**Background**

We supply automation components to machine builders, who fit them into their own transfer, pressing and lifting stations. They ask for a guided pneumatic compact cylinder: one unit that moves a tool in a straight line and keeps it from turning, with no separate slide to build.

**Goals**

- Stroke 146 mm (5.75 in).
- At 5 bar, lift or push 12 kg along the axis on the outward stroke; the payload's weight may take at most half the theoretical thrust. Deliver 170 N net outward.
- Carry 3 kg across the tool face at work. Hung on at full stroke, it may lower the face by 0.3 mm at most. Withstand 12 kg there at rest.
- Run at 750 mm/s with 0.8 kg, 520 with 3 kg, 400 with 6 kg and 300 with 12 kg. Stop inside the unit at both ends, with softness set by the user.
- Free roll of the tool face, unloaded: at most 0.1° each way.
- Work with magnetic position switches that the builder adds.

**Constraints**

- 1,500 units a year; works cost aim EUR 190.
- Retracted, without air fittings: at most 340 mm long, 135 mm wide and 60 mm high. Mass at most 3 kg.
- Machine side: four screws on 103 x 45 mm, M6 from above or M8 from below. The axis lies 30 mm above the mounting face.
- Tool side: two M6 threads 46 mm apart, level with the axis.
- Air at 1.5 to 10 bar through M5 ports that stand still; proof pressure 15 bar. The host machine brings valve, throttles and guards.
- -10 to 60 °C, with dust and chips from the tool side.
- The guides can be greased in place, and the cylinder can be exchanged without replacing the guide bearings.

---

**What 12 kg and 146 mm ask for**

Lifting 12 kg takes 118 N. At half thrust and 5 bar that needs 471 mm² of piston, so 25 mm bore: 491 mm², 245 N outward. The 10 mm rod leaves 206 N inward.

The slide weighs about 1.3 kg. Its energy, ½(payload + 1.3)v², is at most 0.6 J at each of the four speeds, so one cushion size serves all of them.

The tool face stands 47 mm ahead of the guide block retracted and 193 mm extended. The front bush's middle is 12.5 mm inside the block, so a load across the face has a lever of 205.5 mm against 55 mm between bush middles. This sizes the guide rods.

**Choosing the layout**

| Choice | Alternative | Why it loses |
|---|---|---|
| 25 mm bore | 20 mm | 157 N at 5 bar; 12 kg takes 75% of it |
| Cylinder between the rods | Cylinder above them | 31 mm barrel + 23 mm bush mouths + two 4 mm walls = 62 mm, over the 60 allowed |
| Round cylinder in an open channel | Bore cut in a common body | A scored bore scraps the guide seats too |
| Plain bronze bushes | Ball bushes | They need hardened rods and cost more; plain bushes meet the roll limit by sum |
| 13 mm guide rods | 10 mm | 3 kg would lower the face 0.5 mm |
| Floating coupling | Rod screwed solid to the plate | Offset between guides and cylinder would bend the piston rod and load its bush |
| Air cushion and bumper | Bumper alone | 0.6 J in 0.5 mm of squeeze means about 2.6 kN at every stop |

The block is 120 x 52 x 80 mm. At 70 mm rod pitch, 4.45 mm of metal stays between the channel and the circlip groove in each bush mouth, and 2.6 mm between guide bore and mounting hole.

**Guides that carry the side load**

Each rod runs in two bushes. With 3 kg at full stroke, the front pair carries 29.4 x 260.5/55 = 139 N and the rear pair 110 N. At a friction coefficient of 0.1 that costs 25 N. The rods bend 29.4 x 205.5² x 260.5/(3 x 210,000 x 2,778) = 0.18 mm.

Running play is 0.08 to 0.12 mm, so free roll is at most 0.12/70 rad, or 0.098°. At 60 °C the aluminium block outgrows the steel and cast-iron plates by 0.03 mm over the pitch and takes that from the play. The bores of block and plates therefore lie within a 0.02 mm position zone.

Wipers in the flange face the tool side. An oiled felt closes each of the four bush mouths. Two flush nipples feed the space between the bushes. A rear plate ties the tails of the rods.

**A piston rod that only pushes and pulls**

The rod end fitting has a 22 mm hexagon head in a 23.5 mm wide pocket of the front plate, so it cannot turn. Its 14 mm shank passes a 15.5 mm hole: 0.75 mm of float each way. The shank is 0.1 mm longer than the 5.5 mm web, each held to 0.04 mm, so the nut clamps the shank and never the plate. The price is 0.02 to 0.18 mm of lost motion along the axis.

**Stopping 0.6 J**

Over the last 7.3 mm, an 11.5 mm sleeve closes a floating seal. The trapped air leaves through a 1.7 mm bypass and past a needle that the user sets. Spread over 7.3 mm, 0.6 J averages 82 N on top of the driving thrust. The seal lifts on the return and lets air in freely.

If a needle is left open, a 1.5 mm urethane bumper takes the blow, at an estimated 2.6 kN. Return blows reach the piston rod through the front sleeve's 19 mm² end face. With 2.5 kN of clamping that could total 263 MPa, too near the yield of 6061, so this sleeve is 7075.

**Materials and processes at 1,500 a year**

| Pieces | Material | Process | What it asks of the shape |
|---|---|---|---|
| Guide block | Aluminium 6063-T6 | Extruded, sawn, milled, anodised | Channel and side recesses run straight through |
| Barrel, rod cover | Aluminium 6061-T6 | Turned, milled, hard-anodised | Reliefs behind the barrel's thread; cushion seats open to one end |
| Piston, rear sleeve | Aluminium 6061-T6 | Turned | Round shapes |
| Front sleeve | Aluminium 7075-T6 | Turned | Full bearing face at the nose |
| Guide bushes | Phosphor bronze | Turned | Lead-in for pressing |
| Guide rods | Steel C45 | Faced, tapped, ground, chromed | One plain diameter |
| Piston rod | Stainless 303, cold-drawn | Turned, ground, polished | Flats outside the seal's travel |
| Flange, front plate | Mild steel S235 | Milled, nickel-plated | Work from two faces |
| Rear plate | Cast iron | Sand-cast, reamed, slit | 1° draft |
| Brackets | Stainless 304 | Laser-cut, pressed, pierced | 1 mm inner bend radius |
| Rod end fitting, needles, retainers | Steel 11SMnPb30 | Turned | Hexagons from bar where a spanner or pocket holds them |
| Felt holders | Stainless 304 | Stamped | Flat rings |
| Felts | Felt | Die-cut | Flat rings |
| Bumpers | TPU | Injection-moulded | Flat, no undercut |

Impact extrusion would save chips on the barrel but needs its own tooling. Drilled bar avoids that, and a closed end saves a second threaded joint. Seals, rod bush, wear ring, magnet, wipers, circlips, nipples, dowels, screws, nuts and washers are bought.

**Air without moving hoses**

Both M5 ports are on the fixed cylinder, 10° to one side of upright, with the needles 30° to the other. At 750 mm/s, air passes the 4.2 mm port core at 491 x 750/13.85 = 26,600 mm/s, or 27 m/s. There are no cables. A ring magnet on the piston serves the builder's switches.

**Assembly and exchange**

1. Build piston and rod, then close the barrel with its cover at 20 N m. The barrel's flats are milled beforehand with this cover on at the same torque, so ports and needles line up; the two stay a numbered pair.
2. Press the wipers into the flange, screw the cylinder to it, and put nut and washers on the piston rod. Press bushes, nipples and dowels into the block and fit the felts.
3. Set the flange on its two dowels and fit the brackets round the barrel.
4. Spin the front plate, with the fitting in its pocket, onto the piston rod.
5. Push in the guide rods, clamp the rear plate and bolt the front last, retracted, so that the rods take their pitch from the bushes.

For exchange, the guide rod bolts come out, the rod nut is loosened and the piston rod is unscrewed from the fitting by its flats, since the machine bed can keep the plate from turning. The front plate, flange screws and brackets then come off. Flange and cylinder then leave forwards; the bushes stay in the block.

**Check against the brief**

- Stroke 146 mm: met.
- 12 kg at half thrust: met outward, 48% for the payload. Lifting the slide's own 1.3 kg as well makes it 53%. Inward the payload takes 57%.
- 170 N net: to be tested. Less 25 N of guide friction, 220 N remains before seal friction.
- 3 kg across: met, 0.18 mm of the 0.3 mm allowed. The slide's own weight has already taken up the bush play at full stroke.
- 12 kg across at rest: to be tested. The rods see about 57 MPa, but 0.74 mm of bending plus up to 0.5 mm from the bush play can use up the coupling's 0.75 mm of float. The other 0.5 mm would bend the piston rod. Its stress and the load on its bush must be worked out before release; if either is too high, the coupling needs more float.
- Speeds and soft stops: 0.6 J at most by sum; to be tested. A full return blow also puts 263 MPa on the piston rod's shoulder, above the yield of soft 303. The rod is therefore turned from cold-drawn 303 with a certified yield of at least 350 MPa, at a slightly higher bar price.
- Roll: to be tested. It is at most 0.098° by sum, close to the limit. How far the press closes the bushes is only estimated, so roll must be measured on the first blocks.
- Switches: missed. Nothing is provided to hold them, and the extended position has to be sensed inside the block's channel. Two thin band holders for the barrel must come with the unit, with switch and cable on top, because the rear plate travels past the rear one with 4 mm beneath the barrel and 7 mm beside it. Their clamp, and the switches that they take, are still to be worked out. The front one has only 3 mm beside the barrel, so its fit and the switching there have to be tried.
- Size: met, 301 x 120 x 52 mm against 340 x 135 x 60 mm.
- Mass: met; 2.3 kg nominal, and about 2.6 kg summed from the pieces, where 3 kg is the most.
- Mounting, tool and port interfaces, axis height: met, with M6 or M8 screws on 103 x 45 mm, two M6 threads 46 mm apart, fixed M5 ports and the axis at 30 mm.
- 15 bar: 13 MPa of hoop stress in the barrel's thinnest wall, 1.6 mm, while 6061-T6 yields at about 275 MPa; tightness to be tested.
- Running from 1.5 bar: to be tested; the thrust there is 74 N.
- -10 to 60 °C: to be tested. Hot, at least 0.05 mm of guide play remains for pitch errors of up to 0.04 mm. Bushes bored 0.04 mm smaller would leave as little as 0.01 mm, and the rods could bind. The price is more roll, and more of the coupling's float used under 12 kg.
- Dust: to be tested.
- Greasing and cylinder exchange: met.
- Cost: not costed; the pieces and assembly have to be priced against the EUR 190 aim before release. Plain bushes, a drilled barrel and few special tools serve it.

The front plate closes to 17 mm from the screw heads and the rear plate to 8 mm. The host must guard both gaps.

The model below doesn't have the switch holders yet. They must be worked out and added before it is released, because the front one may ask for a wider channel in the block.

design.py (build123d, millimetres) builds the pieces and their assembly, and ends with product, the parts list, where each made piece names the folder of its shop programs. Its other words: bodies: what moves as one, the first standing still; joins: how the copies of a body hold; joints: a tree, each at 0 in the pose drawn; flexible: thin and springy; stops: copies that meet at the end of a range; order: each copy with the way it comes from, and how far; show: about six seconds of the product at work; stands: false if it is held, hung or bolted down; mounted: what a wall, door or bench holds; yearly: how many are made in a year; spec: the ratings, loads, sizes and flows of such a product; drives: what moves each axis; tools: tool points with their payload; tolerances: datums, sizes and fits that matter, by piece. Part 1 of 2:

FILE: design.py
"""Guided air cylinder, 25 mm bore and 146 mm stroke: slide bearings, air cushions with bumpers, rod wipers and a rear plate."""

import math

from build123d import *


# The axis. Each piece lies about it, or about its own, along its z; y is up.
STROKE = 146  # 5.75 inch
BORE = 25
AXIS_HEIGHT = 30
ROD_PITCH = 70
BREAK = 0.3  # broken edges and lead-ins
PRESS = 0.05  # interference of guide bushes and seal retainers
DRIVE_IN = 0.08  # oversize of nipples and wiper cases
COARSE = {3: 0.5, 5: 0.8, 6: 1, 8: 1.25}  # ISO 261 pitches
CLEAR = {5: 5.5, 6: 6.6}  # ISO 273 clearance holes
COUNTERBORE = {5: 9.5, 6: 11}
CAP_HEAD = {5: (8.5, 4), 6: (10, 5)}  # ISO 4762 head and key
DRILL_POINT = 140

# Guide block
BLOCK_W, BLOCK_H, BLOCK_L = 120, 52, 80
BLOCK_TOP = BLOCK_H - AXIS_HEIGHT
BLOCK_CHAMFER, PROFILE_R = 2, 0.5
RECESS_H, RECESS_DEPTH, RECESS_R = 16, 3, 1.5
RELIEF_W, RELIEF_DEPTH = 60, 1
CHANNEL_W, CHANNEL_FLARE = 37, 5.5
CHANNEL_DEPTH, CHANNEL_R = 43.5, 3
WINDOW_W, WINDOW_L, WINDOW_R = 30, 48, 6  # lightens and drains the channel's floor
MOUNT_X, MOUNT_Z, MOUNT_BORE_DEPTH = 103, 45, 10
MOUNT_M, MOUNT_HOLE, MOUNT_TAP = 8, 6.8, 14  # for M6 from above or M8 from below
FACE_M, FACE_X, FACE_Y = 6, 48, 28  # screws of flange and brackets
FACE_TAP, FACE_DRILL = 13, 18
MOUTH_D, MOUTH_DEPTH = 23, 8
CLIP_GROOVE_D, CLIP_GROOVE_W, CLIP_EDGE = 24.1, 1.3, 1.8  # DIN 472 groove for a 23 bore
NIPPLE_PITCH, NIPPLE_Z, NIPPLE_RECESS_D, NIPPLE_RECESS = 68, 45, 9.5, 3
NIPPLE_D, NIPPLE_L, NIPPLE_SEAT, GREASE_WAY = 6, 5.5, 7, 3  # DIN 3405 drive-in nipple
NIPPLE_HEAD_D, NIPPLE_HEAD_H = 8, 1.5
DOWEL_D, DOWEL_L, DOWEL_LEAD = 4, 10, 0.6  # ISO 8734 pins that set the flange to the guide bores
DOWEL_PITCH, DOWEL_Y, DOWEL_IN, DOWEL_ROOM = 86, -15, 6, 1.5
DOWEL_PRESS, DOWEL_PLAY, DOWEL_SLOT = 0.02, 0.03, 5.5  # tight in the block; a hole and a slot in the flange

# Guides
GUIDE_D, GUIDE_L = 13, 289
GUIDE_GROUND, CHROME = GUIDE_D - 0.05, 0.01  # 13 f7 once chromed
GUIDE_PLAY = 0.09  # hot, the block takes 0.03 of it and pitch errors up to 0.04
PITCH_ZONE = 0.02  # in which the bores of block and plates lie
BUSH_CLOSE = 0.02  # by which the press closes a guide bush
GUIDE_M, GUIDE_TAP, GUIDE_DRILL = 6, 15, 19
END_CHAMFER = 0.5
BUSH_D, BUSH_L, BUSH_FLANGE_D, BUSH_FLANGE_T = 21, 12, 22.6, 1.5
BUSH_LEAD, BUSH_LEAD_ANGLE = 1.2, 15
GREASE_GROOVE_D, GREASE_GROOVE_W = 14, 1.5
FELT_T, FELT_ROOM, FELT_BORE = 3, 2.5, 12.7
HOLDER_D, HOLDER_BORE, HOLDER_T = 22.8, 14.5, 1
CLIP_T, CLIP_LUG, CLIP_B, CLIP_HOLE, CLIP_GAP = 1.2, 4.2, 2.5, 2, 4
WIPER_D, WIPER_H, WIPER_SEAT, WIPER_RIM, WIPER_CASE_T = 22, 5.5, 5, 2.2, 0.8

# Flange, brackets and plates
FLANGE_W, FLANGE_H, FLANGE_T = 98, 43, 9
FLANGE_GUIDE_HOLE, FLANGE_ROD_HOLE, SPIGOT_SEAT = 20, 11, 2.5
BRACKET_W, BRACKET_T, BRACKET_RIM, BRACKET_BEND_R = 58, 1, 4.5, 1
BRACKET_TOP, BRACKET_CROWN, BRACKET_FOOT = 21.5, 16.8, 6.5  # heights above the axis
BRACKET_CORNER, BRACKET_PLAN_R = 4, 3
PLATE_W, PLATE_H, PLATE_T = 95, 32, 15
PLATE_GAP = 32  # from the block, retracted
POCKET_L, POCKET_W, POCKET_DEPTH = 37, 23.5, 9.5
TOOL_M, TOOL_PITCH = 6, 46
BOLT_BORE_DEPTH = 8
GUIDE_SEAT, FITTING_HOLE = 3, 15.5
REAR_T, REAR_TOP, REAR_BOTTOM, REAR_CUT = 13, 19, 27, 21
OPENING_W, OPENING_FLOOR, OPENING_R, OPENING_FLARE = 45, 19.5, 16, 5
REAR_CORNER_R, REAR_EDGE_R, DRAFT = 3, 1, 1
SLIT = 0.6
CLAMP_M, CLAMP_Y, CLAMP_BORE_DEPTH = 5, 11, 3.5
FITTING_AF, FITTING_HEAD = 22, POCKET_DEPTH - 0.2  # just under the tool face
END_FLOAT = 0.1  # the nut clamps the shank, not the plate, which floats 0.75 each way and so spares the piston rod from bending; 12 kg across the tool face can use that up
FLOAT_BAND = 0.04  # plus or minus, on the plate's web and on the shank
FITTING_D, FITTING_SHANK = 14, PLATE_T - POCKET_DEPTH + END_FLOAT
FITTING_TAP, FITTING_DRILL = 12, 13.9

# Cylinder shells
BARREL_D, BARREL_L, COVER_L = 31, 191, 32
FLATS_AF, FLATS_L = 29, 11
SPIGOT_D, SPIGOT_H, SPIGOT_PLAY = 14, 2, 0.06
END_M, END_SQUARE = 5, 16.5
END_TAP, END_DRILL = 8.5, 10
HEAD_L = 22.5  # the barrel's closed end
TUBE_M, TUBE_PITCH, TUBE_THREAD_L = 27, 1, 8
TUBE_TORQUE = 20  # N m; the barrel's flats are milled with its own cover on at this torque, and clock its port and needle
GASKET_ROOT, GASKET_BORE, GASKET_W = 25.4, 27.8, 2.1  # room of the 25 x 1.5 O-ring
TUBE_RELIEF_D, TUBE_RELIEF_W, BORE_LEAD = 27.2, 2, 1.5
ROD_HOLE, ROD_BUSH_D, ROD_BUSH_L = 10.4, 13, 10
ROD_BUSH_PRESS, ROD_BUSH_CLOSE = 0.04, 0.03  # s7 and E7 as sold; pressed in on a mandrel, the bore closes to 10 H7
ROD_SEAL_D, ROD_SEAL_H, ROD_SEAL_GROOVE = 14, 2.8, 3.3
DUST_LIP, DUST_LIP_HOLE = 1.2, 11.5  # the rod seal's outward lip
ROD_BUSH_END, ROD_SEAL_Z = 34, 35  # from the cover's inner end
STOP_RECESS_D = 23  # the front bumper lands on its floor

# Ports and cushions; angles lean from upright toward the needles' side
SPOT_R = 14.7  # spot faces, from the axis
PORT_M, PORT_SPOT_D, PORT_TAP, PORT_ANGLE = 5, 12, 5.5, -10  # M5 x 0.8 air port, for fittings to 10 across flats
REAR_PORT, FRONT_PORT = 10, 20  # from the cylinder's ends
NEEDLE_SPOT_D, NEEDLE_ANGLE = 9.5, 30
REAR_NEEDLE, FRONT_NEEDLE = 15, 24
CHAMBER_D, REAR_CHAMBER, FRONT_CHAMBER = 13.5, 15.5, 20.5  # from the stop faces
RING_D, RING_L, RING_LEAD = 16.5, 2.5, 0.8  # seal retainer
RING_SEAT = RING_L + 0.2  # sunk, so that it never takes the end stop
SEAL_POCKET_D, SEAL_POCKET = 15.8, RING_SEAT + 3
CUSHION_SEAL_D, CUSHION_SEAL_H = 15.3, 2.6
BYPASS_D, BYPASS_R, ORIFICE_D = 1.7, 9.9, 1.5
VALVE_AF, VALVE_HEAD = 8, 3
VALVE_M, VALVE_PITCH, VALVE_L, VALVE_TAP, VALVE_FLOOR = 6, 0.5, 4, 4.9, 6  # five turns, tightened to 1.5 N m
VALVE_NECK_D, VALVE_RECESS_D, VALVE_RECESS = 5, 6.6, 1.3  # room of the 5 x 1 O-ring
VALVE_BORE, VALVE_BORE_END = 3.4, 0
NEEDLE_M, NEEDLE_TOP = 3, 8.3
NEEDLE_SLOT_W, NEEDLE_SLOT = 1, 0.8  # as wide as the smallest end mill
NEEDLE_TIP_D, NEEDLE_STEM_D, NEEDLE_TIP, NEEDLE_TAPER = 0.9, 1.9, -6.7, 2.5  # from the spot face
COLLAR_D, COLLAR_L, COLLAR_TOP = 3.25, 2.6, -1
NEEDLE_NECK_D, NEEDLE_GROOVE_W = 2.1, 1.1  # room of the 2 x 0.8 O-ring
NEEDLE_RELIEF_W = 1
LOCK_SLACK = 720  # degrees that a lock nut backs off to free its needle

# Piston and rod
ROD_D, ROD_PLAY, ROD_OUT = 10, 0.04, 42  # the play in the fitted bush
ROD_PITCH_FINE, ROD_THREAD_L, ROD_CREST = 1.25, 22, 9.98  # M10 x 1.25 6h, whose crests pass the fitted bush
ROD_AF, ROD_FLATS_L, ROD_FLATS_AT = 8, 5, 22.5  # from the tip, ahead of the cylinder's screw heads
STUB_PLAY = 0.03
STUB_M, STUB_PITCH, STUB_THREAD_L, STUB_RELIEF_D, STUB_RELIEF_W = 8, 1, 13, 6.6, 2
SHOULDER_BREAK, SLEEVE_BREAK = 0.1, 0.2  # small, to leave the shoulder 19 mm2 to bear on
CENTRE_HOLE = 3
PISTON_D, LAND = 24.7, 1.2
WEAR_ROOT, WEAR_GROOVE, WEAR_PLAY = 22.6, 3.4, 0.12  # the bore's anodising takes 0.025 of the play and the hone's run-out 0.04
SEAL_ROOT, SEAL_GROOVE = 19.6, 2.4
MAGNET_D, MAGNET_BORE, MAGNET_T, MAGNET_PLAY = 22, 16, 3, 0.1
NUT_RECESS_D, NUT_RECESS = 20, 2.5
PISTON_GASKET_D, PISTON_GASKET_W = 9.6, 1.3  # room of the 8 x 1 O-ring
SLEEVE_D, SLEEVE_L, SLEEVE_NOSE_D, SLEEVE_TAPER = 11.5, 11, 10, 1.5  # 7.3 of cushion past the seal's lip
SLEEVE_FLANGE_T, NUT_FLANGE_D = 1.5, NUT_RECESS_D - 0.2
SPANNER_HOLE, SPANNER_PITCH = 2.5, 15  # for the pin socket that tightens the rear sleeve
BUMPER_D, BUMPER_BORE, BUMPER_T, BUMPER_GROOVE = 22, 10.5, 1.5, 1.6  # with a needle left open, 0.6 J squeezes it 0.5 with 2.6 kN
VENTS, VENT_W, VENT_DEPTH = 3, 1.5, 0.4  # in each face of a bumper: they let the air reach the whole piston
WASHER_T, SPRING_WASHER_T, ROD_NUT_H = 2, 2.2, 5

# Sizes that follow
WEAR_Z = LAND
SEAL_Z = WEAR_Z + WEAR_GROOVE + LAND
MAGNET_Z = SEAL_Z + SEAL_GROOVE + LAND
PISTON_L = MAGNET_Z + MAGNET_T + MAGNET_PLAY
FRONT_SLEEVE_L = SLEEVE_FLANGE_T + BUMPER_T + SLEEVE_L + SLEEVE_TAPER
REAR_SLEEVE_L = NUT_RECESS + BUMPER_T + SLEEVE_L + SLEEVE_TAPER
BUSH_BORE = GUIDE_GROUND + 2 * CHROME + GUIDE_PLAY + BUSH_CLOSE
STUB_L = FRONT_SLEEVE_L + PISTON_L - NUT_RECESS + STUB_THREAD_L - 1
COVER_FACE = TUBE_THREAD_L + COVER_L
BARREL_Y = BLOCK_L - COVER_L - BARREL_L
COVER_Y = BLOCK_L - COVER_FACE
REAR_STOP_Y = BARREL_Y + HEAD_L
PISTON_Y = REAR_STOP_Y + BUMPER_T
FRONT_STOP_Y = PISTON_Y + PISTON_L + SLEEVE_FLANGE_T + BUMPER_T + STROKE
STOP_RECESS = FRONT_STOP_Y - COVER_Y
SHOULDER_Y = PISTON_Y + PISTON_L + FRONT_SLEEVE_L
ROD_L = BLOCK_L + ROD_OUT - SHOULDER_Y
PLATE_Y = BLOCK_L + PLATE_GAP
GUIDE_Y = PLATE_Y + GUIDE_SEAT - GUIDE_L
GROOVE_Z = COLLAR_TOP - COLLAR_L + (COLLAR_L - NEEDLE_GROOVE_W) / 2
NEEDLE_SHUT = -VALVE_FLOOR - NEEDLE_TIP - NEEDLE_TAPER * (ORIFICE_D - NEEDLE_TIP_D) / (NEEDLE_STEM_D - NEEDLE_TIP_D)
NEEDLE_RANGE = [round(360 * travel / COARSE[NEEDLE_M]) for travel in (NEEDLE_SHUT, VALVE_BORE_END - COLLAR_TOP)]
NUT_OFF = round(360 * (NEEDLE_TOP - VALVE_HEAD) / COARSE[NEEDLE_M])


def pair(pitch):
    return [(-pitch / 2, 0), (pitch / 2, 0)]


def four(across, high):
    return [(-across / 2, high / 2), (across / 2, high / 2), (across / 2, -high / 2), (-across / 2, -high / 2)]


def corners(across_flats):
    return across_flats / math.cos(math.radians(30))


def point_length(d):
    return d / 2 / math.tan(math.radians(DRILL_POINT / 2))


GUIDES = pair(ROD_PITCH)
FACE_HOLES = four(FACE_X, FACE_Y)
END_HOLES = four(END_SQUARE, END_SQUARE)
MOUNT_HOLES = [(x, BLOCK_L / 2 + z) for x, z in four(MOUNT_X, MOUNT_Z)]
NIPPLES = [(x, NIPPLE_Z) for x, _ in pair(NIPPLE_PITCH)]
BRACKET_HOLES = FACE_HOLES[:2]
DOWELS = [(x, DOWEL_Y) for x, _ in pair(DOWEL_PITCH)]


def half_section(*points):
    """The half section of a round piece, from (diameter, z) corners."""
    with BuildSketch(Plane.XZ) as section:
        with BuildLine():
            Polyline(*[(d / 2, z) for d, z in points], close=True)
        make_face()
    return section.sketch


def hexagon(across_flats):
    with BuildSketch() as flats:
        RegularPolygon(across_flats / 2, 6, major_radius=False)
    return flats.sketch


def lead_in(d, edge=BREAK):
    Cone(d / 2, d / 2 + edge, edge, align=(Align.CENTER, Align.CENTER, Align.MAX), mode=Mode.SUBTRACT)


def chamfered_hole(d, depth=None, edge=BREAK):
    Hole(d / 2, depth)
    lead_in(d, edge)


def ring_groove(root, z, width, outer):
    revolve(half_section((root, z), (outer, z), (outer, z + width), (root, z + width)), Axis.Z, mode=Mode.SUBTRACT)


def blind_thread(m, tapped, drilled):
    """A tapped hole that ends in the drill's point."""
    core = m - COARSE[m]
    chamfered_hole(m, tapped)
    add(revolve(half_section((0, 0), (core, 0), (core, -drilled), (0, -drilled - point_length(core))), Axis.Z, mode=Mode.PRIVATE), mode=Mode.SUBTRACT)


def block_section():
    wall, floor = CHANNEL_W / 2, BLOCK_TOP - CHANNEL_DEPTH
    with BuildSketch() as section:
        with Locations((0, BLOCK_TOP - BLOCK_H / 2)):
            Rectangle(BLOCK_W, BLOCK_H)
        chamfer(section.vertices(), BLOCK_CHAMFER)
        Polygon((-wall, floor), (wall, floor), (wall, BLOCK_TOP - CHANNEL_FLARE), (wall + CHANNEL_FLARE, BLOCK_TOP),
                (-wall - CHANNEL_FLARE, BLOCK_TOP), (-wall, BLOCK_TOP - CHANNEL_FLARE), align=None, mode=Mode.SUBTRACT)
        fillet(section.vertices().filter_by(lambda v: abs(v.Y - floor) < 0.01), CHANNEL_R)
        with Locations(*pair(BLOCK_W)):
            RectangleRounded(2 * RECESS_DEPTH, RECESS_H, RECESS_R, mode=Mode.SUBTRACT)
        fillet(section.vertices().filter_by(lambda v: abs(v.X) > BLOCK_W / 2 - 0.01 and abs(v.Y) < RECESS_H), PROFILE_R)
        with Locations((0, -AXIS_HEIGHT)):  # the block stands on two feet
            Trapezoid(RELIEF_W + 2 * RELIEF_DEPTH, RELIEF_DEPTH, 45, align=(Align.CENTER, Align.MIN), mode=Mode.SUBTRACT)
    return section.sketch


def floor_window():
    with BuildSketch(Plane.XZ.offset(AXIS_HEIGHT)) as window:
        with Locations((0, BLOCK_L / 2)):
            RectangleRounded(WINDOW_W, WINDOW_L, WINDOW_R)
    return window.sketch


def make_guide_block():
    top = Plane(origin=(0, BLOCK_TOP, 0), x_dir=(-1, 0, 0), z_dir=(0, 1, 0))
    underside = Plane.XZ.offset(AXIS_HEIGHT)
    with BuildPart() as block:
        extrude(block_section(), BLOCK_L, dir=(0, 0, 1))
        with Locations(*GUIDES):
            Hole(BUSH_D / 2)
        with Locations(Plane.XY.offset(BLOCK_L), Plane.XY.rotated((0, 180, 0))):
            with Locations(*GUIDES):
                chamfered_hole(MOUTH_D, MOUTH_DEPTH)
                with Locations((0, 0, -CLIP_EDGE - CLIP_GROOVE_W / 2)):
                    Cylinder(CLIP_GROOVE_D / 2, CLIP_GROOVE_W, mode=Mode.SUBTRACT)
                with Locations((0, 0, -MOUTH_DEPTH)):
                    lead_in(BUSH_D)
            with Locations(*FACE_HOLES):
                blind_thread(FACE_M, FACE_TAP, FACE_DRILL)
        with Locations(Plane.XY.offset(BLOCK_L)):
            with Locations(*DOWELS):
                chamfered_hole(DOWEL_D - DOWEL_PRESS, DOWEL_IN + DOWEL_ROOM)
        with Locations(top):
            with Locations(*MOUNT_HOLES):
                chamfered_hole(COUNTERBORE[6], MOUNT_BORE_DEPTH)
                Hole(MOUNT_HOLE / 2)
            with Locations(*NIPPLES):
                chamfered_hole(NIPPLE_RECESS_D, NIPPLE_RECESS)
                Hole(GREASE_WAY / 2, BLOCK_TOP)
                with Locations((0, 0, -NIPPLE_RECESS)):
                    chamfered_hole(NIPPLE_D, NIPPLE_SEAT)
        with Locations(underside):
            with Locations(*MOUNT_HOLES):
                chamfered_hole(MOUNT_M, MOUNT_TAP)
        extrude(floor_window(), AXIS_HEIGHT, dir=(0, 1, 0), mode=Mode.SUBTRACT)
    return block.part


# The guide bush as (diameter, z), its flange's underside on z = 0
BUSH_END = BUSH_FLANGE_T - BUSH_L
BUSH_OUTSIDE = [(BUSH_D + PRESS - 2 * BUSH_LEAD * math.tan(math.radians(BUSH_LEAD_ANGLE)), BUSH_END), (BUSH_D + PRESS, BUSH_END + BUSH_LEAD), (BUSH_D + PRESS, 0),
                (BUSH_FLANGE_D, 0), (BUSH_FLANGE_D, BUSH_FLANGE_T)]
BUSH_INSIDE = [(BUSH_BORE + 2 * END_CHAMFER, BUSH_END), (BUSH_BORE, BUSH_END + END_CHAMFER), (BUSH_BORE, BUSH_FLANGE_T - END_CHAMFER), (BUSH_BORE + 2 * END_CHAMFER, BUSH_FLANGE_T)]
GREASE_GROOVE = (GREASE_GROOVE_D, BUSH_END + (BUSH_L - GREASE_GROOVE_W) / 2, GREASE_GROOVE_W)


def make_guide_bush():
    with BuildPart() as bush:
        revolve(half_section(*BUSH_OUTSIDE, *reversed(BUSH_INSIDE)), Axis.Z)
        ring_groove(*GREASE_GROOVE, GUIDE_D)
    return bush.part


def ring(outer, bore, thickness):
    with BuildPart() as flat:
        with BuildSketch():
            Circle(outer / 2)
            Circle(bore / 2, mode=Mode.SUBTRACT)
        extrude(amount=thickness)
    return flat.part


def make_felt():
    return ring(MOUTH_D, FELT_BORE, FELT_T)


def make_felt_holder():
    return ring(HOLDER_D, HOLDER_BORE, HOLDER_T)


def make_guide_rod():
    with BuildPart() as rod:
        with BuildSketch():
            Circle(GUIDE_GROUND / 2)
        extrude(amount=GUIDE_L)
        chamfer(rod.edges().filter_by(GeomType.CIRCLE), END_CHAMFER)
        with Locations((0, 0, GUIDE_L)):
            blind_thread(GUIDE_M, GUIDE_TAP, GUIDE_DRILL)
    return rod.part


def dowel_slot():
    with BuildSketch() as slot:
        with Locations(DOWELS[1]):
            SlotOverall(DOWEL_SLOT, DOWEL_D + DOWEL_PLAY)
    return slot.sketch


def make_flange():
    with BuildPart() as flange:
        with BuildSketch():
            Rectangle(FLANGE_W, FLANGE_H)
        extrude(amount=FLANGE_T)
        chamfer(flange.edges().filter_by(Axis.Z, reverse=True), BREAK)
        with Locations(Plane.XY.offset(FLANGE_T)):
            with Locations(*GUIDES):
                chamfered_hole(WIPER_D, WIPER_SEAT)
                Hole(FLANGE_GUIDE_HOLE / 2)
            with Locations(*FACE_HOLES):
                Hole(CLEAR[FACE_M] / 2)
            with Locations(*END_HOLES):
                Hole(CLEAR[END_M] / 2)
        with Locations(Plane.XY.rotated((0, 180, 0))):
            chamfered_hole(SPIGOT_D, SPIGOT_SEAT)
            Hole(FLANGE_ROD_HOLE / 2)
        with Locations(Location((*DOWELS[0], 0), (0, 180, 0))):
            chamfered_hole(DOWEL_D + DOWEL_PLAY, DOWEL_L - DOWEL_IN + DOWEL_ROOM)
        extrude(dowel_slot(), DOWEL_L - DOWEL_IN + DOWEL_ROOM, mode=Mode.SUBTRACT)
    return flange.part


def bracket_form(inset, height):
    """The bracket's web and rims as a full body, longer than the piece: its outside, or its inside if inset by the sheet."""
    end, vee = BRACKET_W / 2 + 10, (BARREL_D / 2 + 0.02 + inset) * math.sqrt(2)
    top, crown, foot = BRACKET_TOP - inset, BRACKET_CROWN + inset, BRACKET_FOOT + inset
    with BuildPart() as form:
        with BuildSketch(Plane.XY.offset(inset)) as plan:
            Polygon((-end, foot), (foot - vee, foot), (crown - vee, crown), (vee - crown, crown), (vee - foot, foot), (end, foot), (end, top), (-end, top), align=None)
            fillet(plan.vertices().filter_by(lambda v: abs(v.Y - crown) < 0.01), BRACKET_PLAN_R + inset)
            fillet(plan.vertices().filter_by(lambda v: abs(v.Y - foot) < 0.01 and abs(v.X) < end - 1), BRACKET_PLAN_R - inset)
        extrude(amount=height - inset)
        bends = form.edges().group_by(Axis.Z)[0].filter_by(lambda e: abs(e.center().X) < end - 1)
        fillet(bends, BRACKET_BEND_R + BRACKET_T - inset)
    return form.part


def make_bracket():
    outside, inside = bracket_form(0, BRACKET_RIM), bracket_form(BRACKET_T, 2 * BRACKET_RIM)
    end, top = BRACKET_W / 2, BRACKET_TOP + 1
    with BuildPart() as bracket:
        add(outside)
        add(inside, mode=Mode.SUBTRACT)
        with BuildSketch() as trim:
            Rectangle(2 * end, top, align=(Align.CENTER, Align.MIN))
            chamfer(trim.vertices().group_by(Axis.Y)[-1], BRACKET_CORNER + 1)
        extrude(amount=2 * BRACKET_RIM, both=True, mode=Mode.INTERSECT)
        with Locations(*BRACKET_HOLES):
            Hole(CLEAR[FACE_M] / 2)
    return bracket.part


def make_front_plate():
    front = Plane.XY.offset(PLATE_T)
    with BuildPart() as plate:
        with BuildSketch():
            Rectangle(PLATE_W, PLATE_H)
        extrude(amount=PLATE_T)
        chamfer(plate.edges().filter_by(Axis.Z, reverse=True), BREAK)
        with BuildSketch(front):  # keeps the fitting's hexagon from turning
            SlotOverall(POCKET_L, POCKET_W)
        extrude(amount=-POCKET_DEPTH, mode=Mode.SUBTRACT)
        with Locations(front):
            Hole(FITTING_HOLE / 2)
            with Locations(*GUIDES):
                chamfered_hole(COUNTERBORE[GUIDE_M], BOLT_BORE_DEPTH)
                Hole(CLEAR[GUIDE_M] / 2)
            with Locations(*pair(TOOL_PITCH)):
                chamfered_hole(TOOL_M)
        with Locations(Plane.XY.rotated((0, 180, 0))):
            with Locations(*GUIDES):
                chamfered_hole(GUIDE_D, GUIDE_SEAT)
    return plate.part


def rear_casting(stock):
    """The rear plate as cast, with stock on its front face, where the flask parts."""
    side, wall = PLATE_W / 2, OPENING_W / 2
    half = [(side - REAR_CUT, -REAR_BOTTOM), (side, REAR_CUT - REAR_BOTTOM), (side, REAR_TOP), (wall + OPENING_FLARE, REAR_TOP),
            (wall, REAR_TOP - OPENING_FLARE), (wall, -OPENING_FLOOR)]
    with BuildPart() as casting:
        with BuildSketch(Plane.XY.offset(-stock)) as outline:
            Polygon(*half, *[(-x, y) for x, y in reversed(half)], align=None)
            fillet(outline.vertices().filter_by(lambda v: abs(v.Y + OPENING_FLOOR) > 0.01), REAR_CORNER_R)
            fillet(outline.vertices().filter_by(lambda v: abs(v.Y + OPENING_FLOOR) < 0.01), OPENING_R)
        extrude(amount=REAR_T + stock, taper=DRAFT)
        fillet(casting.edges().group_by(Axis.Z)[-1], REAR_EDGE_R)
    return casting.part


def clamp_side(way):
    return Plane(origin=(way * PLATE_W / 2, CLAMP_Y, REAR_T / 2), z_dir=(way, 0, 0))


def make_rear_plate():
    casting = rear_casting(0)
    with BuildPart() as plate:
        add(casting)
        with Locations(Plane.XY.rotated((0, 180, 0))):
            with Locations(*GUIDES):
                chamfered_hole(GUIDE_D)
        with Locations(clamp_side(-1), clamp_side(1)):
            CounterBoreHole(CLEAR[CLAMP_M] / 2, COUNTERBORE[CLAMP_M] / 2, CLAMP_BORE_DEPTH, (PLATE_W - ROD_PITCH) / 2)
            Hole(CLAMP_M / 2, PLATE_W / 2)
        with BuildSketch():
            with Locations(*GUIDES):
                Rectangle(SLIT, 2 * REAR_TOP, align=(Align.CENTER, Align.MIN))
        extrude(amount=REAR_T, mode=Mode.SUBTRACT)
    return plate.part


def hex_top(across_flats, z):
    """The 30 degree chamfer that ends a hexagon at z."""
    return [(corners(across_flats), z - (corners(across_flats) - across_flats + 0.4) / 2 * math.tan(math.radians(30))), (across_flats - 0.4, z)]


FITTING_OUTSIDE = [(FITTING_D - 2 * BREAK, -FITTING_SHANK), (FITTING_D, BREAK - FITTING_SHANK), (FITTING_D, 0), (corners(FITTING_AF), 0)]


def make_rod_end_fitting():
    with BuildPart() as fitting:
        revolve(half_section((0, -FITTING_SHANK), *FITTING_OUTSIDE, *hex_top(FITTING_AF, FITTING_HEAD), (0, FITTING_HEAD)), Axis.Z)
        extrude(hexagon(FITTING_AF), FITTING_HEAD, both=True, mode=Mode.INTERSECT)
        with Locations(Location((0, 0, -FITTING_SHANK), (180, 0, 0))):
            chamfered_hole(ROD_D, FITTING_TAP)
            Hole((ROD_D - ROD_PITCH_FINE) / 2, FITTING_DRILL)
    return fitting.part


def radial(angle, z, r=SPOT_R):
    """A place on the cylinder's side, its z pointing outward."""
    out = Vector(math.sin(math.radians(angle)), math.cos(math.radians(angle)), 0)
    return Plane(origin=out * r + Vector(0, 0, z), x_dir=(0, 0, 1), z_dir=out)


def air_ways(stop_z, port_z, needle_z):
    """Port, needle seat and bypass of one end of the cylinder."""
    into_chamber = SPOT_R - CHAMBER_D / 2 + 1
    with Locations(radial(PORT_ANGLE, port_z)):
        Cylinder(PORT_SPOT_D / 2, 2, align=(Align.CENTER, Align.CENTER, Align.MIN), mode=Mode.SUBTRACT)
        chamfered_hole(PORT_M, PORT_TAP)
        Hole((PORT_M - COARSE[PORT_M]) / 2, into_chamber)
    with Locations(radial(NEEDLE_ANGLE, needle_z)):
        Cylinder(NEEDLE_SPOT_D / 2, 2, align=(Align.CENTER, Align.CENTER, Align.MIN), mode=Mode.SUBTRACT)
        chamfered_hole(VALVE_RECESS_D, VALVE_RECESS)
        Hole(VALVE_M / 2, VALVE_TAP)
        Hole((VALVE_M - VALVE_PITCH) / 2, VALVE_FLOOR)
        Hole(ORIFICE_D / 2, into_chamber)
    with Locations(radial(NEEDLE_ANGLE, (stop_z + needle_z) / 2, BYPASS_R).origin):
        Cylinder(BYPASS_D / 2, abs(needle_z - stop_z), mode=Mode.SUBTRACT)


def end_face(face):
    """The spanner flats and the four tapped holes at one end of the cylinder."""
    with Locations(face):
        with Locations(*pair(FLATS_AF + BARREL_D)):
            Box(BARREL_D, BARREL_D, 2 * FLATS_L, mode=Mode.SUBTRACT)
        with Locations(*END_HOLES):
            blind_thread(END_M, END_TAP, END_DRILL)


# Outlines as (diameter, z): the cylinder's end from its face outward, a cushion's seat from its stop face inward
END_OUTSIDE = [(SPIGOT_D - SPIGOT_PLAY - 2 * BREAK, SPIGOT_H), (SPIGOT_D - SPIGOT_PLAY, SPIGOT_H - BREAK), (SPIGOT_D - SPIGOT_PLAY, 0), (BARREL_D - 2 * BREAK, 0), (BARREL_D, -BREAK)]
CUSHION_SEAT = [(RING_D, 0), (RING_D, RING_SEAT), (SEAL_POCKET_D, RING_SEAT), (SEAL_POCKET_D, SEAL_POCKET), (CHAMBER_D, SEAL_POCKET)]
TUBE_RELIEF = TUBE_THREAD_L + TUBE_RELIEF_W
BARREL_MOUTH = [(GASKET_BORE + 2 * BREAK, 0), (GASKET_BORE, END_CHAMFER), (GASKET_BORE, GASKET_W), (TUBE_M, GASKET_W + 0.4), (TUBE_M, TUBE_THREAD_L),
                (TUBE_RELIEF_D, TUBE_THREAD_L), (TUBE_RELIEF_D, TUBE_RELIEF), (TUBE_M - TUBE_PITCH, TUBE_RELIEF), (BORE, TUBE_RELIEF + BORE_LEAD)]
COVER_OUTSIDE = [(TUBE_M - 1.4, 0), (TUBE_M, 0.7), (TUBE_M, TUBE_THREAD_L - GASKET_W), (GASKET_ROOT, TUBE_THREAD_L - GASKET_W), (GASKET_ROOT, TUBE_THREAD_L),
                 (BARREL_D - 2 * BREAK, TUBE_THREAD_L), (BARREL_D, TUBE_THREAD_L + BREAK)]
COVER_INSIDE = [(STOP_RECESS_D + 2 * BREAK, 0), (STOP_RECESS_D, BREAK), (STOP_RECESS_D, STOP_RECESS),
                *[(d, STOP_RECESS + z) for d, z in (*CUSHION_SEAT, (CHAMBER_D, FRONT_CHAMBER), (ROD_BUSH_D, FRONT_CHAMBER + END_CHAMFER))],
                (ROD_BUSH_D, ROD_BUSH_END), (ROD_HOLE, ROD_BUSH_END)]


def make_barrel():
    floor = HEAD_L - REAR_CHAMBER
    with BuildPart() as barrel:
        revolve(half_section((0, -SPIGOT_H), *[(d, -z) for d, z in END_OUTSIDE], (BARREL_D, BARREL_L - BREAK), (BARREL_D - 2 * BREAK, BARREL_L), (0, BARREL_L)), Axis.Z)
        revolve(half_section((0, BARREL_L), *[(d, BARREL_L - z) for d, z in BARREL_MOUTH], (BORE, HEAD_L), *[(d, HEAD_L - z) for d, z in CUSHION_SEAT],
                             (CHAMBER_D, floor), (0, floor - point_length(CHAMBER_D))), Axis.Z, mode=Mode.SUBTRACT)
        end_face(Plane.XY.rotated((0, 180, 0)))
        air_ways(HEAD_L, REAR_PORT, REAR_NEEDLE)
    return barrel.part


def make_rod_cover():
    with BuildPart() as cover:
        revolve(half_section((0, 0), *COVER_OUTSIDE, *[(d, COVER_FACE + z) for d, z in reversed(END_OUTSIDE)], (0, COVER_FACE + SPIGOT_H)), Axis.Z)
        revolve(half_section((0, 0), *COVER_INSIDE, (0, ROD_BUSH_END)), Axis.Z, mode=Mode.SUBTRACT)
        with Locations((0, 0, COVER_FACE + SPIGOT_H)):
            Hole(ROD_HOLE / 2)
            chamfered_hole(DUST_LIP_HOLE, COVER_FACE + SPIGOT_H - ROD_SEAL_Z - ROD_SEAL_GROOVE / 2)
        with Locations((0, 0, ROD_SEAL_Z + ROD_SEAL_GROOVE / 2)):
            Cylinder(ROD_SEAL_D / 2, ROD_SEAL_GROOVE, mode=Mode.SUBTRACT)
        end_face(Plane.XY.offset(COVER_FACE))
        air_ways(STOP_RECESS, COVER_FACE - FRONT_PORT, COVER_FACE - FRONT_NEEDLE)
    return cover.part


STUB_OUTSIDE = [(STUB_M - 1.4, -STUB_L), (STUB_M, 0.7 - STUB_L), (STUB_M, STUB_THREAD_L - STUB_L), (STUB_M - STUB_PLAY, STUB_THREAD_L + STUB_RELIEF_W - STUB_L),
                (STUB_M - STUB_PLAY, 0), (ROD_D - ROD_PLAY - 2 * SHOULDER_BREAK, 0), (ROD_D - ROD_PLAY, SHOULDER_BREAK)]
TIP_OUTSIDE = [(ROD_CREST - 1.8, ROD_L), (ROD_CREST, ROD_L - 0.9), (ROD_CREST, ROD_L - ROD_THREAD_L)]


def make_piston_rod():
    with BuildPart() as rod:
        revolve(half_section((0, CENTRE_HOLE / 2 - STUB_L), (CENTRE_HOLE, -STUB_L), *STUB_OUTSIDE, (ROD_D - ROD_PLAY, ROD_L - ROD_THREAD_L), *reversed(TIP_OUTSIDE), (0, ROD_L)), Axis.Z)
        with BuildSketch(Plane.XY.offset(STUB_THREAD_L - STUB_L)):
            Circle(ROD_D / 2)
            Circle(STUB_RELIEF_D / 2, mode=Mode.SUBTRACT)
        extrude(amount=STUB_RELIEF_W, mode=Mode.SUBTRACT)
        with BuildSketch(Plane.XY.offset(ROD_L - ROD_FLATS_AT)):
            with Locations(*pair(ROD_AF + ROD_D)):
                Rectangle(ROD_D, ROD_D)
        extrude(amount=-ROD_FLATS_L, mode=Mode.SUBTRACT)
    return rod.part


PISTON_OUTSIDE = [(MAGNET_BORE - MAGNET_PLAY - 2 * BREAK, PISTON_L), (MAGNET_BORE - MAGNET_PLAY, PISTON_L - BREAK), (MAGNET_BORE - MAGNET_PLAY, MAGNET_Z),
                  (PISTON_D - 2 * BREAK, MAGNET_Z), (PISTON_D, MAGNET_Z - BREAK), (PISTON_D, BREAK), (PISTON_D - 2 * BREAK, 0)]
PISTON_GROOVES = [(SEAL_ROOT, SEAL_Z, SEAL_GROOVE), (WEAR_ROOT, WEAR_Z, WEAR_GROOVE)]


def make_piston():
    with BuildPart() as piston:
        revolve(half_section((0, PISTON_L), *PISTON_OUTSIDE, (0, 0)), Axis.Z)
        for groove in PISTON_GROOVES:
            ring_groove(*groove, BORE)
        with Locations((0, 0, PISTON_L)):
            Hole(PISTON_GASKET_D / 2, PISTON_GASKET_W)
        with Locations((0, 0, PISTON_L - PISTON_GASKET_W)):
            chamfered_hole(STUB_M)
        Hole(NUT_RECESS_D / 2, NUT_RECESS)
    return piston.part


def sleeve_outside(length, flange_d, flange_t):
    return [(SLEEVE_NOSE_D, length), (SLEEVE_D, length - SLEEVE_TAPER), (SLEEVE_D, flange_t), (flange_d, flange_t), (flange_d, 0)]


FRONT_SLEEVE_OUTSIDE = sleeve_outside(FRONT_SLEEVE_L, MAGNET_D, SLEEVE_FLANGE_T)
REAR_SLEEVE_OUTSIDE = sleeve_outside(REAR_SLEEVE_L, NUT_FLANGE_D, NUT_RECESS)


def make_front_cushion_sleeve():
    with BuildPart() as sleeve:
        revolve(half_section((0, FRONT_SLEEVE_L), *FRONT_SLEEVE_OUTSIDE, (0, 0)), Axis.Z)
        ring_groove(BUMPER_BORE, SLEEVE_FLANGE_T, BUMPER_GROOVE, BORE)
        with Locations((0, 0, FRONT_SLEEVE_L)):
            chamfered_hole(STUB_M, edge=SLEEVE_BREAK)
    return sleeve.part


def make_rear_cushion_sleeve():
    with BuildPart() as sleeve:
        revolve(half_section((0, REAR_SLEEVE_L), *REAR_SLEEVE_OUTSIDE, (0, 0)), Axis.Z)
        ring_groove(BUMPER_BORE, NUT_RECESS, BUMPER_GROOVE, BORE)
        with Locations(Plane.XY.rotated((0, 180, 0))):
            chamfered_hole(STUB_M)
            with Locations(*pair(SPANNER_PITCH)):
                Hole(SPANNER_HOLE / 2)
    return sleeve.part


def make_bumper():
    """Urethane, 90 Shore A; alike on both faces."""
    blank = ring(BUMPER_D, BUMPER_BORE, BUMPER_T)
    with BuildPart() as bumper:
        add(blank)
        for z, start in ((0, 0), (BUMPER_T, 180 / VENTS)):
            with Locations((0, 0, z)):
                with PolarLocations(BUMPER_D / 2, VENTS, start):
                    Box(BUMPER_D - BUMPER_BORE / 2, VENT_W, 2 * VENT_DEPTH, mode=Mode.SUBTRACT)
    return bumper.part


RING_OUTSIDE = [(RING_D + PRESS - 0.5, RING_L), (RING_D + PRESS, RING_L - RING_LEAD), (RING_D + PRESS, 0)]


def make_seal_retainer():
    with BuildPart() as retainer:
        revolve(half_section((CHAMBER_D, RING_L), *RING_OUTSIDE, (CHAMBER_D, 0)), Axis.Z)
    return retainer.part


VALVE_OUTSIDE = [(VALVE_M - 0.7, -VALVE_L), (VALVE_M, 0.35 - VALVE_L), (VALVE_M, 0), (corners(VALVE_AF), 0)]


def make_needle_retainer():
    with BuildPart() as retainer:
        revolve(half_section((0, -VALVE_L), *VALVE_OUTSIDE, *hex_top(VALVE_AF, VALVE_HEAD), (0, VALVE_HEAD)), Axis.Z)
        extrude(hexagon(VALVE_AF), VALVE_L, both=True, mode=Mode.INTERSECT)
        revolve(half_section((VALVE_NECK_D, 0), (VALVE_AF, 0), (VALVE_AF, -VALVE_RECESS), (VALVE_NECK_D, -VALVE_RECESS)), Axis.Z, mode=Mode.SUBTRACT)
        with Locations(Location((0, 0, -VALVE_L), (180, 0, 0))):
            chamfered_hole(VALVE_BORE, VALVE_L + VALVE_BORE_END)
            Hole(NEEDLE_M / 2)
    return retainer.part


NEEDLE_POINT = [(NEEDLE_TIP_D, NEEDLE_TIP), (NEEDLE_STEM_D, NEEDLE_TIP + NEEDLE_TAPER), (NEEDLE_STEM_D, COLLAR_TOP - COLLAR_L), (COLLAR_D - 0.4, COLLAR_TOP - COLLAR_L),
                (COLLAR_D, COLLAR_TOP - COLLAR_L + 0.2), (COLLAR_D, COLLAR_TOP)]
NEEDLE_SHANK = [(NEEDLE_M - 0.6, NEEDLE_TOP), (NEEDLE_M, NEEDLE_TOP - 0.3), (NEEDLE_M, COLLAR_TOP)]
NEEDLE_GROOVES = [(NEEDLE_NECK_D, GROOVE_Z, NEEDLE_GROOVE_W), (NEEDLE_NECK_D, COLLAR_TOP, NEEDLE_RELIEF_W)]


def make_cushion_needle():
    with BuildPart() as needle:
        revolve(half_section((0, NEEDLE_TIP), *NEEDLE_POINT, *reversed(NEEDLE_SHANK), (0, NEEDLE_TOP)), Axis.Z)
        for groove in NEEDLE_GROOVES:
            ring_groove(*groove, VALVE_M)
        with Locations((0, 0, NEEDLE_TOP)):
            Box(VALVE_M, NEEDLE_SLOT_W, 2 * NEEDLE_SLOT, mode=Mode.SUBTRACT)
    return needle.part


# Bought pieces
def make_cap_screw(m, length):
    head, key = CAP_HEAD[m]
    with BuildPart() as screw:
        revolve(half_section((0, -length), (m - 1.2, -length), (m, 0.6 - length), (m, 0), (head, 0), (head, m), (0, m)), Axis.Z)
        fillet(screw.edges().filter_by(GeomType.CIRCLE).sort_by(Axis.Z)[-1], m / 10)
        extrude(Pos(0, 0, m) * hexagon(key), -0.55 * m, mode=Mode.SUBTRACT)
    return screw.part


def make_nut(m, across_flats, height):
    top = hex_top(across_flats, height)
    with BuildPart() as nut:
        revolve(half_section((m, 0), *[(d, height - z) for d, z in reversed(top)], *top, (m, height)), Axis.Z)
        extrude(hexagon(across_flats), height, mode=Mode.INTERSECT)
    return nut.part


def make_flat_washer():
    return ring(20, 10.5, WASHER_T)


def make_spring_washer():
    blank = ring(18.1, 11.1, SPRING_WASHER_T)
    with BuildPart() as washer:
        add(blank)
        with Locations(Location((9, 0, SPRING_WASHER_T / 2), (30, 0, 0))):  # the slanting split
            Box(9, 0.5, 4 * SPRING_WASHER_T, mode=Mode.SUBTRACT)
    return washer.part


def make_circlip():
    outer = CLIP_GROOVE_D / 2
    reach, across = outer - CLIP_LUG + CLIP_HOLE, CLIP_GAP / 2 + CLIP_HOLE
    turn = math.asin(across / reach)
    with BuildPart() as clip:
        with BuildSketch() as flat:
            Circle(outer + CLIP_B)
            with Locations((0, -0.2 * CLIP_B)):  # the ring thins toward its lugs
                Circle(outer - 0.8 * CLIP_B, mode=Mode.SUBTRACT)
            with Locations(Rot(0, 0, math.degrees(turn))):
                with Locations((-CLIP_GAP / 4, -outer)):
                    Rectangle(2 * CLIP_HOLE + CLIP_GAP / 2, 2 * CLIP_LUG)
            mirror(about=Plane.YZ)
            Circle(outer, mode=Mode.INTERSECT)
            Rectangle(CLIP_GAP, 2 * outer, align=(Align.CENTER, Align.MAX), mode=Mode.SUBTRACT)
            fillet(flat.vertices(), 0.2 * CLIP_B)
            with Locations(*[(side * across, -reach * math.cos(turn)) for side in (-1, 1)]):
                Circle(CLIP_HOLE / 2, mode=Mode.SUBTRACT)
        extrude(amount=CLIP_T)
    return clip.part


def make_dowel():
    with BuildPart() as dowel:
        revolve(half_section((0, 0), (DOWEL_D - 2 * BREAK, 0), (DOWEL_D, DOWEL_LEAD), (DOWEL_D, DOWEL_L - DOWEL_LEAD), (DOWEL_D - 2 * BREAK, DOWEL_L), (0, DOWEL_L)), Axis.Z)
    return dowel.part


def make_grease_nipple():
    shank = NIPPLE_D + DRIVE_IN
    with BuildPart() as nipple:
        revolve(half_section((0, -NIPPLE_L), (NIPPLE_D - 0.6, -NIPPLE_L), (shank, 0.8 - NIPPLE_L), (shank, 0), (NIPPLE_HEAD_D, 0), (NIPPLE_HEAD_D, NIPPLE_HEAD_H - BREAK),
                             (NIPPLE_HEAD_D - 2 * BREAK, NIPPLE_HEAD_H), (3.5, NIPPLE_HEAD_H), (2, NIPPLE_HEAD_H - 0.7), (0, NIPPLE_HEAD_H - 0.7)), Axis.Z)
        Sphere(1.25)  # the check ball
    return nipple.part


def make_wiper_case():
    outer, inner, rim = WIPER_D + DRIVE_IN, WIPER_D - 2 * WIPER_CASE_T, WIPER_D - 2 * WIPER_RIM
    with BuildPart() as case:
        revolve(half_section((inner, 0), (WIPER_D - 0.6, 0), (outer, 0.8), (outer, WIPER_H), (rim, WIPER_H), (rim, WIPER_H - WIPER_CASE_T), (inner, WIPER_H - WIPER_CASE_T)), Axis.Z)
        fillet(case.edges().filter_by(GeomType.CIRCLE).group_by(Axis.Z)[-1].sort_by(SortBy.RADIUS)[-1], WIPER_CASE_T)
    return case.part


def make_wiper_lip():
    inner, rim, under = WIPER_D - 2 * WIPER_CASE_T, WIPER_D - 2 * WIPER_RIM, WIPER_H - WIPER_CASE_T
    with BuildPart() as lip:
        revolve(half_section((inner, 0), (inner, under), (rim, under), (rim, WIPER_H - BREAK), (GUIDE_D + 3.5, WIPER_H - BREAK), (GUIDE_D + 1.2, WIPER_H + 2),
                             (GUIDE_D - 0.4, WIPER_H + 2), (GUIDE_D - 0.4, WIPER_H + 1.4), (GUIDE_D + 1.2, WIPER_H + 0.6), (GUIDE_D + 1.2, 0)), Axis.Z)
    return lip.part


def make_o_ring(bore, cord):
    with BuildPart() as o_ring:
        Torus((bore + cord) / 2, cord / 2)
    return o_ring.part


def make_rod_bush():
    blank = ring(ROD_BUSH_D + ROD_BUSH_PRESS, ROD_D + ROD_BUSH_CLOSE, ROD_BUSH_L)
    with BuildPart() as bush:
        add(blank)
        chamfer(bush.edges().filter_by(GeomType.CIRCLE), BREAK)
    return bush.part


def make_rod_seal():
    """A U-cup with a dust lip outside its heel, which lies on z = 0; drawn with its lips free."""
    middle = (ROD_D + ROD_SEAL_D) / 2
    with BuildPart() as seal:
        revolve(half_section((ROD_D + 0.3, 0), (ROD_D - 0.4, BREAK - DUST_LIP), (ROD_D - 0.4, -DUST_LIP), (ROD_D + 0.4, -DUST_LIP), (DUST_LIP_HOLE - 0.2, 0),
                             (ROD_SEAL_D - 0.1, 0), (ROD_SEAL_D - 0.1, ROD_SEAL_H / 2), (ROD_SEAL_D + 0.4, ROD_SEAL_H), (ROD_SEAL_D - 0.8, ROD_SEAL_H),
                             (middle, 0.6 * ROD_SEAL_H), (ROD_D + 0.8, ROD_SEAL_H), (ROD_D - 0.4, ROD_SEAL_H), (ROD_D + 0.1, ROD_SEAL_H / 2)), Axis.Z)
    return seal.part


def make_piston_seal():
    """A narrow crowned seal on a wider foot, drawn free."""
    root, tip, foot, neck = SEAL_ROOT / 2, BORE / 2 + 0.35, SEAL_GROOVE - 0.3, 1.3
    with BuildPart() as seal:
        with BuildSketch(Plane.XZ):
            with Locations((root, 0)):
                Rectangle(0.8, foot, align=(Align.MIN, Align.CENTER))
                Rectangle(tip - root - neck / 2, neck, align=(Align.MIN, Align.CENTER))
            with Locations((tip - neck / 2, 0)):
                Circle(neck / 2)
        revolve(axis=Axis.Z)
    return seal.part


def make_cushion_seal():
    """It seats on its back, z = 0; lifted, it lets air round its rim and through four notches."""
    with BuildPart() as seal:
        revolve(half_section((SLEEVE_D + 1, 0), (CUSHION_SEAL_D, 0), (CUSHION_SEAL_D, CUSHION_SEAL_H), (CHAMBER_D + 0.3, CUSHION_SEAL_H), (CHAMBER_D - 0.3, CUSHION_SEAL_H / 2),
                             (SLEEVE_D + 0.7, CUSHION_SEAL_H - 0.4), (SLEEVE_D - 0.8, CUSHION_SEAL_H - 0.6), (SLEEVE_D + 0.3, 0.8)), Axis.Z)
        with Locations((0, 0, CUSHION_SEAL_H)):
            with PolarLocations(CUSHION_SEAL_D / 2, 4):
                Box(2, 3, 1.2, mode=Mode.SUBTRACT)
    return seal.part


def make_wear_ring():
    blank = ring(BORE - WEAR_PLAY, WEAR_ROOT, WEAR_GROOVE - 0.2)
    with BuildPart() as wear_ring:
        add(blank)
        with Locations(Location((0, BORE / 2, WEAR_GROOVE / 2), (0, 30, 0))):  # the slanting split
            Box(1, 6, 4 * WEAR_GROOVE, mode=Mode.SUBTRACT)
    return wear_ring.part


def make_magnet():
    return ring(MAGNET_D, MAGNET_BORE, MAGNET_T)


# Places
def forward(y, x=0, up=0):
    return Location(Plane(origin=(x, y, AXIS_HEIGHT + up), x_dir=(-1, 0, 0), z_dir=(0, 1, 0)))

def rearward(y, x=0, up=0):
    return Location(Plane(origin=(x, y, AXIS_HEIGHT + up), x_dir=(1, 0, 0), z_dir=(0, -1, 0)))


def mouths(depth):
    """The four mouths of the guide bores, facing out, so deep in the block."""
    return [rearward(depth, x) for x, _ in GUIDES] + [forward(BLOCK_L - depth, x) for x, _ in GUIDES]


AT_BARREL, AT_COVER, AT_PISTON = forward(BARREL_Y), forward(COVER_Y), forward(PISTON_Y)
AT_NEEDLES = [AT_BARREL * radial(NEEDLE_ANGLE, REAR_NEEDLE).location, AT_COVER * radial(NEEDLE_ANGLE, COVER_FACE - FRONT_NEEDLE).location * Rot(0, 0, 30)]
AT_PORTS = [AT_BARREL * radial(PORT_ANGLE, REAR_PORT).location, AT_COVER * radial(PORT_ANGLE, COVER_FACE - FRONT_PORT).location]
AT_REAR_PLATE = rearward(GUIDE_Y + REAR_T)

if __name__ == "__main__":
    guide_bush, felt, felt_holder, circlip, nipple = make_guide_bush(), make_felt(), make_felt_holder(), make_circlip(), make_grease_nipple()
    wiper_case, wiper_lip, bracket, guide_rod = make_wiper_case(), make_wiper_lip(), make_bracket(), make_guide_rod()
    cushion_seal, seal_retainer, needle, needle_retainer = make_cushion_seal(), make_seal_retainer(), make_cushion_needle(), make_needle_retainer()
    needle_seal, retainer_gasket, lock_nut = make_o_ring(2, 0.8), make_o_ring(5, 1), make_nut(NEEDLE_M, 5.5, 2.4)
    flange_screw, bracket_screw, guide_bolt = make_cap_screw(FACE_M, 20), make_cap_screw(FACE_M, 10), make_cap_screw(GUIDE_M, 16)
    cylinder_screw, clamp_screw, dowel, bumper = make_cap_screw(END_M, 16), make_cap_screw(CLAMP_M, 20), make_dowel(), make_bumper()
    assembly = Compound(children=[
        forward(0) * make_guide_block(),  # Guide block-1
        *[place * guide_bush for place in mouths(MOUTH_DEPTH)],  # Guide bush
        *[place * felt for place in mouths(MOUTH_DEPTH - BUSH_FLANGE_T)],  # Felt
        *[place * felt_holder for place in mouths(MOUTH_DEPTH - BUSH_FLANGE_T - FELT_ROOM)],  # Felt holder
        *[place * Rot(0, 0, 180) * circlip for place in mouths(CLIP_EDGE + CLIP_T)],  # Circlip
        *[Pos(x, y, BLOCK_H - NIPPLE_RECESS) * nipple for x, y in NIPPLES],  # Grease nipple
        *[forward(BLOCK_L - DOWEL_IN, x, up) * dowel for x, up in DOWELS],  # Dowel
        forward(BLOCK_L) * make_flange(),  # Flange-1
        *[forward(BLOCK_L + FLANGE_T - WIPER_SEAT, x) * wiper_case for x, _ in GUIDES],  # Wiper case
        *[forward(BLOCK_L + FLANGE_T - WIPER_SEAT, x) * wiper_lip for x, _ in GUIDES],  # Wiper lip
        *[forward(BLOCK_L + FLANGE_T, x, up) * flange_screw for x, up in FACE_HOLES],  # Flange screw
        *[forward(BLOCK_L + FLANGE_T, x, up) * cylinder_screw for x, up in END_HOLES],  # Cylinder screw
        *[rearward(0) * Rot(0, 0, turn) * bracket for turn in (0, 180)],  # Bracket
        *[rearward(-BRACKET_T, x, up) * bracket_screw for x, up in FACE_HOLES],  # Bracket screw
        AT_BARREL * make_barrel(),  # Barrel-1
        AT_COVER * make_rod_cover(),  # Rod cover-1
        AT_COVER * Pos(0, 0, TUBE_THREAD_L - GASKET_W / 2) * make_o_ring(25, 1.5),  # Tube gasket-1
        AT_COVER * Pos(0, 0, ROD_BUSH_END - ROD_BUSH_L) * make_rod_bush(),  # Rod bush-1
        rearward(COVER_Y + ROD_SEAL_Z + ROD_SEAL_GROOVE) * make_rod_seal(),  # Rod seal-1
        *[place * cushion_seal for place in (forward(REAR_STOP_Y - SEAL_POCKET), rearward(FRONT_STOP_Y + SEAL_POCKET))],  # Cushion seal
        *[place * seal_retainer for place in (rearward(REAR_STOP_Y - RING_SEAT + RING_L), forward(FRONT_STOP_Y + RING_SEAT - RING_L))],  # Seal retainer
        *[place * needle_retainer for place in AT_NEEDLES],  # Needle retainer
        *[place * Pos(0, 0, -VALVE_RECESS / 2) * retainer_gasket for place in AT_NEEDLES],  # Retainer gasket
        *[place * needle for place in AT_NEEDLES],  # Cushion needle
        *[place * Pos(0, 0, GROOVE_Z + NEEDLE_GROOVE_W / 2) * needle_seal for place in AT_NEEDLES],  # Needle seal
        *[place * Pos(0, 0, VALVE_HEAD) * lock_nut for place in AT_NEEDLES],  # Lock nut
        forward(SHOULDER_Y) * Rot(0, 0, 90) * make_piston_rod(),  # Piston rod-1
        AT_PISTON * make_piston(),  # Piston-1
        AT_PISTON * Pos(0, 0, SEAL_Z + SEAL_GROOVE / 2) * make_piston_seal(),  # Piston seal-1
        AT_PISTON * Pos(0, 0, WEAR_Z + 0.1) * make_wear_ring(),  # Wear ring-1
        AT_PISTON * Pos(0, 0, MAGNET_Z) * make_magnet(),  # Magnet ring-1
        AT_PISTON * Pos(0, 0, PISTON_L - PISTON_GASKET_W / 2) * make_o_ring(8, 1),  # Piston gasket-1
        AT_PISTON * Pos(0, 0, PISTON_L) * make_front_cushion_sleeve(),  # Front cushion sleeve-1
        rearward(PISTON_Y + NUT_RECESS) * make_rear_cushion_sleeve(),  # Rear cushion sleeve-1
        *[place * bumper for place in (rearward(PISTON_Y), AT_PISTON * Pos(0, 0, PISTON_L + SLEEVE_FLANGE_T))],  # Bumper
        forward(PLATE_Y) * make_front_plate(),  # Front plate-1
        forward(PLATE_Y + PLATE_T - POCKET_DEPTH) * make_rod_end_fitting(),  # Rod end fitting-1
        rearward(PLATE_Y - END_FLOAT) * make_flat_washer(),  # Flat washer-1
        rearward(PLATE_Y - END_FLOAT - WASHER_T) * make_spring_washer(),  # Spring washer-1
        rearward(PLATE_Y - END_FLOAT - WASHER_T - SPRING_WASHER_T) * make_nut(ROD_D, 16, ROD_NUT_H),  # Rod nut-1
        *[forward(GUIDE_Y, x) * guide_rod for x, _ in GUIDES],  # Guide rod
        *[forward(PLATE_Y + PLATE_T - BOLT_BORE_DEPTH, x) * guide_bolt for x, _ in GUIDES],  # Guide rod bolt
        AT_REAR_PLATE * make_rear_plate(),  # Rear plate-1
        *[AT_REAR_PLATE * clamp_side(way).offset(-CLAMP_BORE_DEPTH).location * clamp_screw for way in (-1, 1)],  # Clamp screw
    ])


def copies(name, count):
    return [f"{name}-{n}" for n in range(1, count + 1)]


def thread(male, d, pitch, start, end, side=None):
    """A thread along a piece's own axis, or along that of a place on its side."""
    ends = [tuple((side or Plane.XY).from_local_coords((0, 0, z))) for z in (start, end)]
    return {"male": male, "d": d, "pitch": pitch, "from": ends[0], "to": ends[1]}


def put(names, way, travel):
    return {"put": [names] if isinstance(names, str) else names, "from": way, "travel": travel}


def needle_set(n):
    return {"group": f"needle set {n}", "steps": [
        {"put": [f"Cushion needle-{n}"]}, put(f"Needle seal-{n}", NEEDLE_IN, 8), put(f"Needle retainer-{n}", NEEDLE_OUT, 15),
        put(f"Retainer gasket-{n}", NEEDLE_IN, 10), put(f"Lock nut-{n}", NEEDLE_OUT, 8)]}


def point(place, z=0):
    return tuple((place * Pos(0, 0, z)).position)


def cushion_joints(end, n):
    """A needle turns once its lock nut is backed off; the nut, drawn down on the retainer, keeps the setting."""
    screw = {"type": "screw", "at": point(AT_NEEDLES[n - 1]), "axis": NEEDLE_OUT, "pitch": COARSE[NEEDLE_M], "holds_by": [f"Lock nut-{n}", f"Needle retainer-{n}"]}
    return [{"name": f"{end} cushion", "on": "frame", "moves": f"{end} needle", "range": NEEDLE_RANGE, "after": {f"{end} lock": LOCK_SLACK}, **screw},
            {"name": f"{end} lock", "on": f"{end} needle", "moves": f"{end} lock nut", "range": [0, NUT_OFF], "comes_out": True, **screw}]


def cushion_flow(end, trapped, port, stroke):
    """With the sleeve in its seal, the air ahead of the piston leaves only past the needle."""
    shut, wide = ({"stroke": stroke, f"{end} lock": LOCK_SLACK, f"{end} cushion": turn} for turn in NEEDLE_RANGE)
    return {"of": "air", "bar": TOP_BAR, "in": point(trapped * Pos(0, -BYPASS_R, 0)), "out": point(port, -2), "open": wide, "shut": shut}


def on_pitch(d, z):
    """The two bores of a piece that set the guide rods' pitch."""
    return [{"at": [x, y, z], "d": d, "size": "H7", "position": PITCH_ZONE} for x, y in GUIDES]


FRONT, REAR, ABOVE = [0, 1, 0], [0, -1, 0], [0, 0, 1]
NEEDLE_OUT = tuple(AT_NEEDLES[0].z_axis.direction)
NEEDLE_IN = tuple(-AT_NEEDLES[0].z_axis.direction)
WORK_BAR, TOP_BAR, PROOF_BAR = 5, 10, 15
THRUST, TOP_THRUST = (round(bar / 10 * math.pi * BORE**2 / 4) for bar in (WORK_BAR, TOP_BAR))
PAYLOAD = 12  # kg, lifted or pushed along the axis: half the thrust at 5 bar
